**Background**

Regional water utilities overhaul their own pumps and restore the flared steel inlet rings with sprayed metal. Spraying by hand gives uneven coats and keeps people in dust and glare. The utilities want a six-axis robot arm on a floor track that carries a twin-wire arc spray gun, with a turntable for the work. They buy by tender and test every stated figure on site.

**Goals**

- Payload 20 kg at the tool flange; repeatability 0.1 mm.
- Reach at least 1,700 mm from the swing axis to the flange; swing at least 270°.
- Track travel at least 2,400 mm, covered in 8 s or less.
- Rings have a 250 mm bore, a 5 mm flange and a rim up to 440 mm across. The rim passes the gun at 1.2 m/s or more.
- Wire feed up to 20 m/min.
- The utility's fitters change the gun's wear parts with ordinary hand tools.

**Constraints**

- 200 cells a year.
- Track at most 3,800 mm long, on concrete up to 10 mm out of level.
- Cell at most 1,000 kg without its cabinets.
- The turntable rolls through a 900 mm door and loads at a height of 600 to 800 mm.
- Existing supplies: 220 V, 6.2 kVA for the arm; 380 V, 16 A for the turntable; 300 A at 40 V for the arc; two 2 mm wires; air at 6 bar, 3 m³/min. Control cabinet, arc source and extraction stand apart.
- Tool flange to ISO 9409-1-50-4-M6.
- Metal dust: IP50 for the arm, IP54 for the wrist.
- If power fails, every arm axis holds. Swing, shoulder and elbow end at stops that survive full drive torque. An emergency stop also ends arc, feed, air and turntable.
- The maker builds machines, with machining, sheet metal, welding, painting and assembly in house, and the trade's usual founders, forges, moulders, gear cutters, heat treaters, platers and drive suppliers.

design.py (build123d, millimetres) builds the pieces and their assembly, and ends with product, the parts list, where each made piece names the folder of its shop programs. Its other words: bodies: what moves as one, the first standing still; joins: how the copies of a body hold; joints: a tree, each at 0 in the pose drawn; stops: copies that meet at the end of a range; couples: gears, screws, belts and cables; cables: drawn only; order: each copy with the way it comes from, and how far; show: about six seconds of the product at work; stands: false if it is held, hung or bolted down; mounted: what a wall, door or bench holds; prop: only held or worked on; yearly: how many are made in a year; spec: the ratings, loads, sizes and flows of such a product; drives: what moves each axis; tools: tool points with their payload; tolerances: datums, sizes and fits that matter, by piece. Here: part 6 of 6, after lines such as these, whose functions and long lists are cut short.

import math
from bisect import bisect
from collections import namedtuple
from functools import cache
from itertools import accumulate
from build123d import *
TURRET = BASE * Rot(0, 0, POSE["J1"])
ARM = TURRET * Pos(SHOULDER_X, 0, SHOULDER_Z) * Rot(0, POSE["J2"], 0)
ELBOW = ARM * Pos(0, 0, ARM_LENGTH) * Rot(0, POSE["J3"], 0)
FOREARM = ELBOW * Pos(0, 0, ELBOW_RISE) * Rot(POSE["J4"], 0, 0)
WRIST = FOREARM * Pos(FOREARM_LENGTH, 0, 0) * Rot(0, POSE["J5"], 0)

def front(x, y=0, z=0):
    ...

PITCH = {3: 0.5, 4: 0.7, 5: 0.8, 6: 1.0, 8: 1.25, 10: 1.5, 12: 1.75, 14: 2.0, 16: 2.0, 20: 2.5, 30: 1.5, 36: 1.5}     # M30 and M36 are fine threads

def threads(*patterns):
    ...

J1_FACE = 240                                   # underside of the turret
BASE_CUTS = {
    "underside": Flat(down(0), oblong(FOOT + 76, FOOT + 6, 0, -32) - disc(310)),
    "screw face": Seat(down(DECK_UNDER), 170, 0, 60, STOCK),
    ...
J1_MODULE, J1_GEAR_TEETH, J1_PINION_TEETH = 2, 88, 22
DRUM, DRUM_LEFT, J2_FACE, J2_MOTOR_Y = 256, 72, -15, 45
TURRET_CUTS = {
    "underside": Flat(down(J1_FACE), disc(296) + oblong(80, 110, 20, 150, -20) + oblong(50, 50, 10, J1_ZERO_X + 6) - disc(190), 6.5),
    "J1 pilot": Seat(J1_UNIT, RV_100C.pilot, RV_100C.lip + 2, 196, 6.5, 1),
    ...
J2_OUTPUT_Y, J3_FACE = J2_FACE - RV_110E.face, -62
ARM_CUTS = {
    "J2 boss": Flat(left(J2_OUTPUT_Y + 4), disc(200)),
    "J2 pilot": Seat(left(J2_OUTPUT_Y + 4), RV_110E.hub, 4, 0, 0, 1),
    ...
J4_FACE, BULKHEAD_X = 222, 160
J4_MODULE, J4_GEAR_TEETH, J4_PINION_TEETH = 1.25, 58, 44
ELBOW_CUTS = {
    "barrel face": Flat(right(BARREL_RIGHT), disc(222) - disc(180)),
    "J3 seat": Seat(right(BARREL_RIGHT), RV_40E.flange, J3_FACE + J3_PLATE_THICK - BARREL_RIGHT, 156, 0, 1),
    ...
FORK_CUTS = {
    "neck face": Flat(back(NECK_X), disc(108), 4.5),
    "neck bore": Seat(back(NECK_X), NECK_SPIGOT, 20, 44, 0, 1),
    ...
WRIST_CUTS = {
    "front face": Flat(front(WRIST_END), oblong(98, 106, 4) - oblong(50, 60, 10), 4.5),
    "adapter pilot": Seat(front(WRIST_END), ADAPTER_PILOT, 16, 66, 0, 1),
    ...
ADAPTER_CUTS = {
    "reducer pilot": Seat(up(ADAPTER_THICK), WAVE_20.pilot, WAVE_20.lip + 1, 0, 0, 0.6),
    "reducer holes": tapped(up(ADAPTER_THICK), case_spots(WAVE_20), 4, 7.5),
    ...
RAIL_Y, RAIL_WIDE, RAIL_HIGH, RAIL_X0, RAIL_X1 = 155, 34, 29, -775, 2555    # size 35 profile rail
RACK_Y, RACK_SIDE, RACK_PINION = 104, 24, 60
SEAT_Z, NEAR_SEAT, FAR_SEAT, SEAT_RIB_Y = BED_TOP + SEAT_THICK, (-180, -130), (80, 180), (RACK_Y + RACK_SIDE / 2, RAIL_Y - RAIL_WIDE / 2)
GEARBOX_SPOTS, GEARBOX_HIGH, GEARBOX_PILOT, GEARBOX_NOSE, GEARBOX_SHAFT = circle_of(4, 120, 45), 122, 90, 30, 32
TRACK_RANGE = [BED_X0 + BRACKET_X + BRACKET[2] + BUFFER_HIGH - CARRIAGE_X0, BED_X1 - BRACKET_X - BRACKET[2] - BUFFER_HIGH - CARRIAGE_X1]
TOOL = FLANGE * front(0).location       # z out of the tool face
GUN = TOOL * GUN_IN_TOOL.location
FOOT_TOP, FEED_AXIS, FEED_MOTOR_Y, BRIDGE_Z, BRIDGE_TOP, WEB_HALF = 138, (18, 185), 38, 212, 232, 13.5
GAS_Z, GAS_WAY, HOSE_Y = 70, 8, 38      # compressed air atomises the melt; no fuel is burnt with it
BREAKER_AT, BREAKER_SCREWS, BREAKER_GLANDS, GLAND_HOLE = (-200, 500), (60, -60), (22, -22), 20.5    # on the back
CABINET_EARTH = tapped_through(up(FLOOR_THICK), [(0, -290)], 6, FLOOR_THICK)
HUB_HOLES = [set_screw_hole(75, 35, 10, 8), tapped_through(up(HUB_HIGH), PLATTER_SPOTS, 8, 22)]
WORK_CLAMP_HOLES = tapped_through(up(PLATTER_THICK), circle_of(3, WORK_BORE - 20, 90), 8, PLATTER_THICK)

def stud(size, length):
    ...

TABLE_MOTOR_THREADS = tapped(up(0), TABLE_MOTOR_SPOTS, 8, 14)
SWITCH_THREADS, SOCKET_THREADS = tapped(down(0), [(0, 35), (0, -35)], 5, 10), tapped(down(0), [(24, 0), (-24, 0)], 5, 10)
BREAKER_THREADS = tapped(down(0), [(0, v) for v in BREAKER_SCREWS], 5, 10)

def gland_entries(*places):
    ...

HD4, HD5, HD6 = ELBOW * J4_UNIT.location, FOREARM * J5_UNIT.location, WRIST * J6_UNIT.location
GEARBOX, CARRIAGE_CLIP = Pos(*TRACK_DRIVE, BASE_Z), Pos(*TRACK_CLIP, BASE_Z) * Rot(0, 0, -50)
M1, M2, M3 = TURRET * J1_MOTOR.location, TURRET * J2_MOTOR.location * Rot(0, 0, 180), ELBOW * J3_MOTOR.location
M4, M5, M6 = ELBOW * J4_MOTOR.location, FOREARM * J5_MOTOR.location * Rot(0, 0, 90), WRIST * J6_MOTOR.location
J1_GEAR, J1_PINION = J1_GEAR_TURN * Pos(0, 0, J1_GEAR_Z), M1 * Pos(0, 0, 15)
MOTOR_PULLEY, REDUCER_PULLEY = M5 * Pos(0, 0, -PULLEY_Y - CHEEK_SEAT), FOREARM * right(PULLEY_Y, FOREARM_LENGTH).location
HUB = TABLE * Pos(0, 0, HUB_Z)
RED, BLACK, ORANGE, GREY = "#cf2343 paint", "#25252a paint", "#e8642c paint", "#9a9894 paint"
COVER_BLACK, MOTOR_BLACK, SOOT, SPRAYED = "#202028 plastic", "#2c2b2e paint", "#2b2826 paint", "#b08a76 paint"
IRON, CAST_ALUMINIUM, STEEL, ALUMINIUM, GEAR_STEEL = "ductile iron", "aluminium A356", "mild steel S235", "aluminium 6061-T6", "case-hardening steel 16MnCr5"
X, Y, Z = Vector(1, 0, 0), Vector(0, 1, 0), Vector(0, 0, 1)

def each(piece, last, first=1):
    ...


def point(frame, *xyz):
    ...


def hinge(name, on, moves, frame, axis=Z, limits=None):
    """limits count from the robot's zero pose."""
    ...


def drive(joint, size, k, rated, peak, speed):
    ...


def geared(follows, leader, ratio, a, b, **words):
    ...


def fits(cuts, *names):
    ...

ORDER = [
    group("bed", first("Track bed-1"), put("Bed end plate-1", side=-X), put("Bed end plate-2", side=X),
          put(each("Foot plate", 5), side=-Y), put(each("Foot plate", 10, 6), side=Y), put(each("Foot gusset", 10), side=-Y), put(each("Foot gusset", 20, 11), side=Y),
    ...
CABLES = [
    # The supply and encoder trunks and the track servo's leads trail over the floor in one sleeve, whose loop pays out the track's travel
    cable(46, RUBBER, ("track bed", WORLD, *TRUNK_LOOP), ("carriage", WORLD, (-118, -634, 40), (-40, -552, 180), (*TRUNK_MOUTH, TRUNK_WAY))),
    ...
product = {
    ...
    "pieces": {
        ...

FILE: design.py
        "Rear hose bar": {"folder": "rear_hose_bar", "material": STEEL, "finish": GREY},
        "Rear bar bracket": {"folder": "rear_bar_bracket", "material": STEEL, "finish": GREY},
        "Rear bar screw": {"bought": "ISO4762 M6x16"},
        "Cabinet shell": {"folder": "cabinet_shell", "material": STEEL, "finish": SOOT},
        "Cabinet back": {"folder": "cabinet_back", "material": STEEL, "finish": SOOT},
        "Cabinet top": {"folder": "cabinet_top", "material": STEEL, "finish": "#77767c paint"},
        "Cabinet floor": {"folder": "cabinet_floor", "material": STEEL, "finish": SOOT, "threads": threads(CABINET_EARTH)},
        "Cabinet earth stud": {"bought": "ISO4762 M6x10"},
        "Cabinet earth lug": {"bought": "ring cable lug M6, 2.5 mm2", "grams": 3, "finish": "copper", "material": "copper"},
        "Earthing tab": {"folder": "earthing_tab", "material": STEEL, "finish": GREY},
        "Top tab": {"folder": "top_tab", "material": STEEL, "finish": GREY},
        "Table boss": {"folder": "table_boss", "material": STEEL, "finish": "#77767c paint"},
        "Castor fork": {"bought": "swivel castor 100 with brake and M12 stem, 120 kg", "grams": 520, "finish": "zinc steel", "threads": [{"male": True, "d": 12, "pitch": PITCH[12], "from": [0, 0, 0], "to": [0, 0, 24]}]},
        "Castor wheel": {"bought": "swivel castor 100 with brake and M12 stem, 120 kg", "grams": 260, "finish": "#7a2a24 plastic"},
        "Castor nut": {"bought": "ISO4032 M12"},
        "Table gear motor": {"bought": "flange gear motor 380 V 250 W, 100 rpm, 21 N m", "grams": 12000, "finish": "grey paint", "threads": threads(TABLE_MOTOR_THREADS)},
        "Table spindle": {"bought": "flange gear motor 380 V 250 W, 100 rpm, 21 N m", "grams": 2300, "finish": "steel"},
        "Table motor screw": {"bought": "ISO4762 M8x20"},
        "Platter hub": {"folder": "platter_hub", "material": STEEL, "finish": "blackened steel", "threads": threads(*HUB_HOLES)},
        "Hub set screw": {"bought": "ISO4026 M8x20"},
        "Platter": {"folder": "platter", "material": STEEL, "finish": "#77767c paint", "threads": threads(WORK_CLAMP_HOLES)},
        "Platter screw": {"bought": "ISO4762 M8x25"},
        "Workpiece": {"bought": "flared steel ring that is being coated", "grams": 6500, "finish": "#a9a6a8 paint", "inside": "#f2eeea paint", "prop": True},
        "Work clamp": {"folder": "work_clamp", "material": STEEL, "finish": "blackened steel"},
        "Work clamp screw": {"bought": "ISO4762 M8x20"},
        "Motor breaker": {"bought": "enclosed motor-protective circuit breaker, 3 poles, 400 V, 0.63 to 1 A", "grams": 560, "finish": "#a9aaa4 plastic", "threads": threads(BREAKER_THREADS) + gland_entries(*BREAKER_GLANDS)},
        "Breaker screw": {"bought": "ISO4762 M5x12"},
        "Table contactor": {"bought": "enclosed contactor, 3 poles, 400 V 9 A, coil 24 V, with mirror contact and three glands", "grams": 750, "finish": "#a9aaa4 plastic", "threads": threads(BREAKER_THREADS)},
        "Contactor screw": {"bought": "ISO4762 M5x12"},
        "Cabinet gland": {"bought": "cable gland M20x1.5 with strain relief", "grams": 12, "finish": "light grey plastic", "material": "PA6", "threads": [{**stud(20, 12)[0], "pitch": 1.5}]},
        "Reversing switch": {"bought": "enclosed reversing cam switch, 3 poles, 380 V 16 A", "grams": 500, "finish": "#a9aaa4 paint", "threads": threads(SWITCH_THREADS) + gland_entries(0)},
        "Wall inlet": {"bought": "CEE wall inlet, 5 poles, 400 V 16 A", "grams": 200, "finish": "#d8d6d0 plastic", "threads": threads(SOCKET_THREADS)},
        "Inlet collar": {"bought": "CEE wall inlet, 5 poles, 400 V 16 A", "grams": 80, "finish": "#b0222c plastic"},
        "Cable coupler": {"bought": "CEE cable coupler, 5 poles, 400 V 16 A", "grams": 180, "finish": "#d8d6d0 plastic"},
        "Fitting screw": {"bought": "ISO4762 M5x12"},
    },
    # The gun's levers swing on their sleeves, and its pressure rollers and the castors turn; they are listed with what carries them
    "bodies": {
        "track bed": ["Track bed-1", *each("Bed end plate", 2), *each("Foot plate", 10), *each("Foot gusset", 20), *each("Floor pad", 10), *each("Levelling screw", 10),
            *each("Levelling nut", 10), *each("Hold-down screw", 10), *each("Near rail seat", 3), *each("Far rail seat", 3),
            *each("Cable tray", 2), *each("Tray screw", 10), *each("Rail", 2), *each("Rail screw", 84), *each("Rail strip", 2), "Rack-1", *each("Rack screw", 24),
            *each("Buffer bracket", 2), *each("Bracket screw", 4), *each("Track buffer", 2), "Bed earth stud-1", "Bed earth lug-1", "Cabinet shell-1", "Cabinet back-1",
            "Cabinet top-1", "Cabinet floor-1", "Cabinet earth stud-1", "Cabinet earth lug-1", *each("Earthing tab", 2), "Top tab-1", *each("Castor fork", 4),
            *each("Castor wheel", 4), *each("Castor nut", 4), "Table gear motor-1", *each("Table motor screw", 4), "Motor breaker-1", *each("Breaker screw", 2),
            *each("Cabinet gland", 3), "Reversing switch-1", "Wall inlet-1", "Inlet collar-1", "Cable coupler-1", *each("Fitting screw", 4), "Table contactor-1", *each("Contactor screw", 2), "Table boss-1"],
        "carriage": [*each("Runner block", 4), "Carriage-1", *each("Block screw", 16), "Track gearbox case-1", *each("Gearbox screw", 4), "Servo 80 housing-1", "Servo 80 stator-1",
            "Servo 80 brake-1", "Servo 80 encoder-1", *each("Track motor screw", 4), "Carriage clip-1", "Carriage clip screw-1",
            "Base-1", *each("Base screw", 4), *each("Base dowel", 2), "J1 cable tube-1",
            *each("J1 output screw", 9), "J1 tube grommet-1", "J1 drain plug-1", "Base earth lug-1", "Base earth stud-1", "Service gasket-1", "Service cover-1", *each("Service cover screw", 4),
            "Plate gasket-1", "Connector plate-1", *each("Plate screw, thread lock", 4), "Connector socket-1", "Connector hood-1", *each("Connector screw", 4),
            *each("Board standoff", 3), "Battery board-1", *each("Board screw", 3), "J1 reducer carrier-1", *each("J1 cycloid disc", 2)],
        "track pinion": ["Track gearbox output-1", "Rack pinion-1", "Rack pinion set screw-1"],
        "track rotor": ["Track gearbox input-1", "Servo 80 rotor-1"],
        "turret": ["Turret-1", *each("J1 grease plug", 2), "J1 reducer case-1", *each("J1 main bearing", 2), "J1 output lip seal-1", "J1 case O-ring-1", *each("J1 case screw", 14),
            "J1 gear bearing outer ring-1", "J1 lip seal-1", "Servo 130 housing-1", "Servo 130 stator-1", "Servo 130 brake-1", "Servo 130 encoder-1", "Servo 130 O-ring-1",
            *each("J1 motor screw", 4), "J1 stop pin-1", "J1 buffer-1", "Clip post-1", "Harness clip-1", "Clip screw-1", *each("Lead clip", 2), *each("Clip screw", 3, 2),
            "J2 reducer case-1", *each("J2 main bearing", 2), "J2 output lip seal-1", "J2 case O-ring-1", *each("J2 case screw", 12), "Servo 130 housing-2", "Servo 130 stator-2",
            "Servo 130 brake-2", "Servo 130 encoder-2", "Servo 130 O-ring-2", *each("J2 motor screw", 4), *each("J2 grease plug", 2), *each("J2 stop block", 2),
            *each("Stop block screw", 4), *each("Stop block dowel", 2), *each("J2 stop pad", 2), *each("Stop pad screw", 2)],
        "J1 gear": ["J1 centre gear-1", "J1 gear-1", *each("J1 gear screw", 6), "J1 gear bearing inner ring-1"],
        "J1 rotor": ["Servo 130 rotor-1", "J1 pinion-1", "J1 pinion set screw-1"],
        "lower arm": ["J2 reducer carrier-1", *each("J2 cycloid disc", 2), "Lower arm-1", *each("Arm grease plug", 2), *each("J2 output washer", 12), *each("J2 output screw", 12),
            "J2 output dowel-1", *each("Harness tie screw", 4), *each("Harness saddle", 2), "J3 stop pin-1", "J3 buffer-1", *each("J3 output washer", 6), *each("J3 output screw", 6),
            "J3 output dowel-1", "J3 reducer carrier-1", *each("J3 cycloid disc", 2), "Rear hose bar-1", "Rear bar bracket-1", "Bar pin-3", *each("Rear bar screw", 2)],
        "J2 rotor": ["J2 input gear-1", "Servo 130 rotor-2", "J2 input screw-1"],
        "elbow": ["Elbow housing-1", "J3 reducer case-1", *each("J3 main bearing", 2), "J3 output lip seal-1", "J3 case O-ring-1", "J3 motor plate-1", "Servo 80 housing-2",
            "Servo 80 stator-2", "Servo 80 brake-2", "Servo 80 encoder-2", "J3 motor O-ring-1", *each("J3 motor screw", 4), *each("J3 case screw", 16), "J3 guard ring-1",
            *each("Ring screw", 6), "J3 grease plug-1", "J4 drain plug-1", "Cap gasket-1", "Rear cover gasket-1",
            "J3 motor cap-1", *each("Cap screw", 4), "Elbow rear cover-1", *each("Rear cover screw", 4), "Harness gland-1", *each("Gland screw", 4),
            "Servo 60 housing-1", "Servo 60 stator-1", "Servo 60 brake-1", "Servo 60 encoder-1", "J4 motor plate-1", "J4 motor O-ring-1", *each("J4 motor screw", 4),
            *each("J4 plate screw", 4), "J4 cable sleeve-1", "J4 circular spline-1", "J4 crossed roller bearing-1", *each("J4 case screw", 12), "J4 grease plug-1",
            "Top hose bar-1", *each("Bar foot", 2), *each("Bar pin", 2), *each("Bar screw", 4)],
        "J3 rotor": ["J3 input gear-1", "Servo 80 rotor-2", "J3 input screw-1"],
        "J4 rotor": ["Servo 60 rotor-1", "J4 pinion-1", "J4 pinion set screw-1"],
        "forearm": ["J4 flexspline-1", "J4 band-1", "J4 lip seal-1", "Forearm dowel-1", "Neck dowel-1", "Wrist junction plug-1", *each("Junction screw", 2), "Wrist clip-1", "Wrist clip screw-1",
            *each("J4 output screw", 8), "Forearm tube-1", *each("Forearm screw", 6), "Wrist fork-1", *each("Neck screw", 6), "Neck grommet-1",
            "Fork end cap-1", "Servo 60 housing-2", "Servo 60 stator-2", "Servo 60 brake-2", "Servo 60 encoder-2", "J5 motor plate-1", *each("J5 motor screw", 4),
            *each("J5 plate screw", 4), "J5 circular spline-1", "J5 crossed roller bearing-1", *each("J5 case screw", 10), "Toothed belt-1", *each("Cover gasket", 2),
            "Belt cover-1", *each("Belt cover screw", 5), "Wrist trunnion-1", *each("Trunnion screw", 4), "Side cover-1", *each("Side cover screw", 5),
            "Wrist bearing inner ring-1"],
        "J4 gear": ["J4 wave generator-1", "J4 gear-1", "J4 gear set screw-1"],
        "J5 rotor": ["Servo 60 rotor-2", "Motor pulley-1", "Pulley set screw-1", "Pulley flange-1", "Pulley flange screw-1"],
        "wrist": ["J5 flexspline-1", "Wrist bearing outer ring-1", "Wrist body-1", *each("J5 output screw", 8), "J6 adapter-1", *each("Adapter screw", 4), "Servo 60 short housing-1",
            "Servo 60 short stator-1", "Servo 60 short brake-1", "Servo 60 short encoder-1", "J6 motor O-ring-1", *each("J6 motor screw", 4), "J6 circular spline-1",
            "J6 crossed roller bearing-1", *each("J6 case screw", 8)],
        "J5 input": ["J5 wave generator-1", "Reducer pulley-1", "Pulley set screw-2"],
        "J6 rotor": ["Servo 60 short rotor-1", "J6 wave generator-1"],
        "tool": ["J6 flexspline-1", "Tool flange-1", *each("J6 output screw", 6), "Tool dowel-1", "Spray shield-1", *each("Shield screw, thread lock", 4), "Gun hanger-1",
            *each("Hanger screw, thread lock", 2), "Gun plate-1", "Clamp screw, thread lock-1", "Star knob-1", "Gun body-1", *each("Gun plate screw", 2), "Spray head-1",
            *each("Head screw", 2), *each("Contact tube", 2), "Gas nozzle-1", "Air cap-1", *each("Contact block", 2), *each("Tube clamp screw", 2), "Current terminal-1", "Flag terminal-1",
            *each("Terminal washer", 2), *each("Terminal screw", 2), "Terminal cover-1", "Terminal cover screw-1", "Gas elbow-1", "Hose saddle-1", "Hose strap-1", *each("Strap screw", 2), "Wire feed motor-1",
            *each("Feed motor screw", 2), *each("Pressure lever", 2), *each("Pivot sleeve", 2), *each("Pivot washer", 2), *each("Lever pivot screw", 2),
            *each("Roller washer", 2), *each("Pressure roller", 2), *each("Pressure roller screw", 2), *each("Lever spring", 2), *each("Thumb screw", 2),
            *each("Liner fitting", 2)],
        "feed rollers": ["Wire feed shaft-1", *each("Feed roller", 2), *each("Roller hub", 2), *each("Feed roller screw", 6), *each("Roller set screw", 2)],
        "platter": ["Table spindle-1", "Platter hub-1", "Hub set screw-1", "Platter-1", *each("Platter screw", 4), "Workpiece-1", *each("Work clamp", 3), *each("Work clamp screw", 3)],
    },
    "joins": [
        *(["Track bed-1", copy, "weld"] for copy in [*each("Bed end plate", 2), *each("Foot plate", 10), *each("Foot gusset", 20), *each("Near rail seat", 3), *each("Far rail seat", 3)]),     # MIG fillet welds, as are all the welds
        *([f"Foot gusset-{k + 1}", f"Foot plate-{k // 2 + 1}", "weld"] for k in range(20)),
        *([strip, rail, "glue"] for strip, rail in zip(each("Rail strip", 2), each("Rail", 2))),
        *([copy, "Top hose bar-1", "weld"] for copy in [*each("Bar foot", 2), *each("Bar pin", 2)]), ["Rear bar bracket-1", "Rear hose bar-1", "weld"], ["Bar pin-3", "Rear hose bar-1", "weld"],
        *([copy, "Cabinet shell-1", "weld"] for copy in ["Cabinet top-1", "Cabinet back-1", "Cabinet floor-1", *each("Earthing tab", 2)]),
        ["Cabinet back-1", "Cabinet top-1", "weld"], ["Cabinet back-1", "Cabinet floor-1", "weld"], ["Top tab-1", "Cabinet top-1", "weld"], ["Table boss-1", "Cabinet top-1", "weld"],
        *([copy, "Carriage-1", "press"] for copy in each("Base dowel", 2)), ["Tool dowel-1", "Tool flange-1", "press"], ["Gas nozzle-1", "Air cap-1", "press"],
        *([copy, "Turret-1", "press"] for copy in ["J1 stop pin-1", *each("Stop block dowel", 2)]), ["J3 stop pin-1", "Lower arm-1", "press"],
        *([f"{axis} buffer-1", f"{axis} stop pin-1", "press"] for axis in ("J1", "J3")), *([f"{axis} output dowel-1", f"{axis} reducer carrier-1", "press"] for axis in ("J2", "J3")),
        ["Forearm dowel-1", "J4 band-1", "press"], ["Neck dowel-1", "Forearm tube-1", "press"], ["J4 lip seal-1", "J4 band-1", "press"],
        *([copy, "Connector plate-1", "press"] for copy in each("Board standoff", 3)),      # self-clinching
        ["J1 cable tube-1", "Base-1", "press"], ["J1 lip seal-1", "Turret-1", "press"], ["J4 cable sleeve-1", "Elbow housing-1", "press"],
        ["Fork end cap-1", "Wrist fork-1", "press"], ["Neck grommet-1", "Wrist fork-1", "press"], ["J1 tube grommet-1", "J1 cable tube-1", "press"],
        ["J1 gear bearing inner ring-1", "J1 gear-1", "press"], ["Wrist bearing outer ring-1", "Wrist body-1", "press"],
        ["J1 gear bearing outer ring-1", "Turret-1", "glue"], ["Wrist bearing inner ring-1", "Wrist trunnion-1", "glue"],      # slip fits with a retaining compound that lets go for service
        ["Track gearbox input-1", "Servo 80 rotor-1", "press"], ["J6 wave generator-1", "Servo 60 short rotor-1", "press"],     # keyed, and locked by the screw in the unit's hub
        ["Connector hood-1", "Connector socket-1", "press"], ["Cable coupler-1", "Inlet collar-1", "press"],      # plugged in and latched by hand
    ],
    # J2 and J3 count positive forward and down. The stops of J1, J2 and J3 are met 3.5, 1.5 and 5.5 degrees beyond these limits.
    "joints": [
        {"name": "track", "type": "slide", "on": "track bed", "moves": "carriage", "at": [0, -RAIL_Y, SEAT_Z + RAIL_HIGH / 2], "axis": [1, 0, 0], "range": TRACK_RANGE},
        hinge("J1", "carriage", "turret", TURRET * Pos(0, 0, J1_FACE), Z, (-155, 155)),
        hinge("J2", "turret", "lower arm", ARM * Pos(0, J2_FACE, 0), Y, (-65, 140)),
        hinge("J3", "lower arm", "elbow", ELBOW * Pos(0, J3_FACE, 0), Y, (-110, 75)),
        hinge("J4", "elbow", "forearm", FOREARM * Pos(J4_FACE, 0, 0), X, (-180, 180)),
        hinge("J5", "forearm", "wrist", WRIST, Y, (-115, 115)),
        hinge("J6", "wrist", "tool", HD6, Z, (-360, 360)),
        hinge("track pinion", "carriage", "track pinion", GEARBOX), hinge("track rotor", "carriage", "track rotor", GEARBOX * Pos(0, 0, GEARBOX_HIGH)),
        hinge("J1 gear", "turret", "J1 gear", J1_GEAR), hinge("J1 rotor", "turret", "J1 rotor", M1 * Rot(180, 0, 0)),
        hinge("J2 rotor", "turret", "J2 rotor", M2), hinge("J3 rotor", "elbow", "J3 rotor", M3),
        hinge("J4 gear", "elbow", "J4 gear", HD4), hinge("J4 rotor", "elbow", "J4 rotor", M4),
        hinge("J5 input", "forearm", "J5 input", REDUCER_PULLEY), hinge("J5 rotor", "forearm", "J5 rotor", M5),
        hinge("J6 rotor", "wrist", "J6 rotor", M6),
        hinge("wire feed", "tool", "feed rollers", GUN * front(0, *FEED_AXIS).location),
        hinge("table", "track bed", "platter", HUB),
    ],
    "stops": [{"joint": "track", "at": at, "between": ["Carriage-1", copy]} for at, copy in zip(TRACK_RANGE, each("Track buffer", 2))],
    "couples": [
        geared("track pinion", "track", 360 / math.pi / RACK_PINION, "Rack pinion-1", "Rack-1", unit=True),
        geared("track rotor", "track pinion", 20, "Track gearbox input-1", "Track gearbox output-1", unit=True),
        geared("J1 gear", "J1", 36.75, "J1 centre gear-1", "J1 reducer carrier-1", unit=True),
        geared("J1 rotor", "J1 gear", -J1_GEAR_TEETH / J1_PINION_TEETH, "J1 pinion-1", "J1 gear-1"),
        geared("J2 rotor", "J2", -111, "J2 input gear-1", "J2 reducer carrier-1", unit=True),
        geared("J3 rotor", "J3", 153, "J3 input gear-1", "J3 reducer carrier-1", unit=True),
        geared("J4 gear", "J4", -50, "J4 wave generator-1", "J4 flexspline-1", unit=True),
        geared("J4 rotor", "J4 gear", -J4_GEAR_TEETH / J4_PINION_TEETH, "J4 pinion-1", "J4 gear-1"),
        geared("J5 input", "J5", 50, "J5 wave generator-1", "J5 flexspline-1", unit=True),
        {"follows": "J5 rotor", "drive": "J5 input", "between": ["Motor pulley-1", "Reducer pulley-1"], "belt": "Toothed belt-1"},
        geared("J6 rotor", "J6", -50, "J6 wave generator-1", "J6 flexspline-1", unit=True),
    ],
    # Full speed takes 2997 rpm at J2, 3470 at J3 and 3125 at J6; the torques hold up to each motor's rated speed only
    "drives": [
        drive("track", "Servo 80", 1, 1900, 5700, 470),
        drive("J1", "Servo 130", 1, 980, 2450, 122), drive("J2", "Servo 130", 2, 1020, 2550, 162), drive("J3", "Servo 80", 2, 412, 1029, 136),
        drive("J4", "Servo 60", 1, 63, 189, 273), drive("J5", "Servo 60", 2, 51, 127, 300), drive("J6", "Servo 60 short", 1, 24, 72, 375),
        # the arc source sets the wire feed, and the table is started at its own switch; neither is an axis of the controller
        {"joint": "wire feed", "by": ["Wire feed motor-1", "Wire feed shaft-1"], "rated": 2, "peak": 5, "speed": 1200},
        {"joint": "table", "by": ["Table gear motor-1", "Table spindle-1"], "rated": 21, "peak": 42, "speed": 600},
    ],
    "tools": [{"on": "Tool flange-1", "at": point(TOOL, 0, 0, 0), "payload_kg": 20}],
    "cables": CABLES,
    "order": ORDER,
    "show": [
        {"move": {"table": 180, "wire feed": 360, "J1": -7, "J2": 6, "J3": -6}, "seconds": 1.2},
        {"move": {"table": 360, "wire feed": 720, "J1": 0, "J2": 0, "J3": 0}, "seconds": 1.0},
        {"move": {"track": -500, "J1": 40, "J2": -25, "J3": -15, "J4": -23, "J5": -120, "J6": 90}, "seconds": 1.8},
        {"move": {"track": 300, "J1": -14, "J2": -5, "J3": -5, "J4": -45, "J5": -15, "J6": 40}, "seconds": 1.8},
        {"move": {"track": 0, "J1": 0, "J2": 0, "J3": 0, "J4": 0, "J5": 0, "J6": 0, "table": 720, "wire feed": 1080}, "seconds": 1.2},
    ],
    "stands": False,
    "mounted": [*each("Floor pad", 10), *each("Castor wheel", 4)],     # the pads take floor anchors, which are not drawn; the turntable only stands on its braked castors
    # Mass: the arm's 230 kg, and an estimate of 485 kg for the track, 112 kg for the turntable and 8 kg for gun and bars. Volts, watts and IP are the arm's alone, whose wrist is IP54
    "spec": {"grams": 835000, "volts": 220, "watts": 6200, "ip": 50,
             "flows": [{"of": "air", "bar": 6, "in": point(GUN, -24, HOSE_Y, GAS_Z), "out": point(GUN, 0, 0, 4), "bore": 6.5}]},
    # The pilots are milled round and gauged, as the boring head ends at 100
    "tolerances": {"Base": fits(BASE_CUTS, "reducer pilot", "tube seat"), "Turret": fits(TURRET_CUTS, "J1 pilot", "J2 pilot"), "Lower arm": fits(ARM_CUTS, "J2 pilot", "J3 pilot"),
                   "Elbow housing": fits(ELBOW_CUTS, "J4 pilot"), "Wrist fork": fits(FORK_CUTS, "reducer pilot"), "Wrist body": fits(WRIST_CUTS, "reducer pilot"),
                   "J6 adapter": fits(ADAPTER_CUTS, "reducer pilot"), "together": [["Carriage", "Base"]]},
}
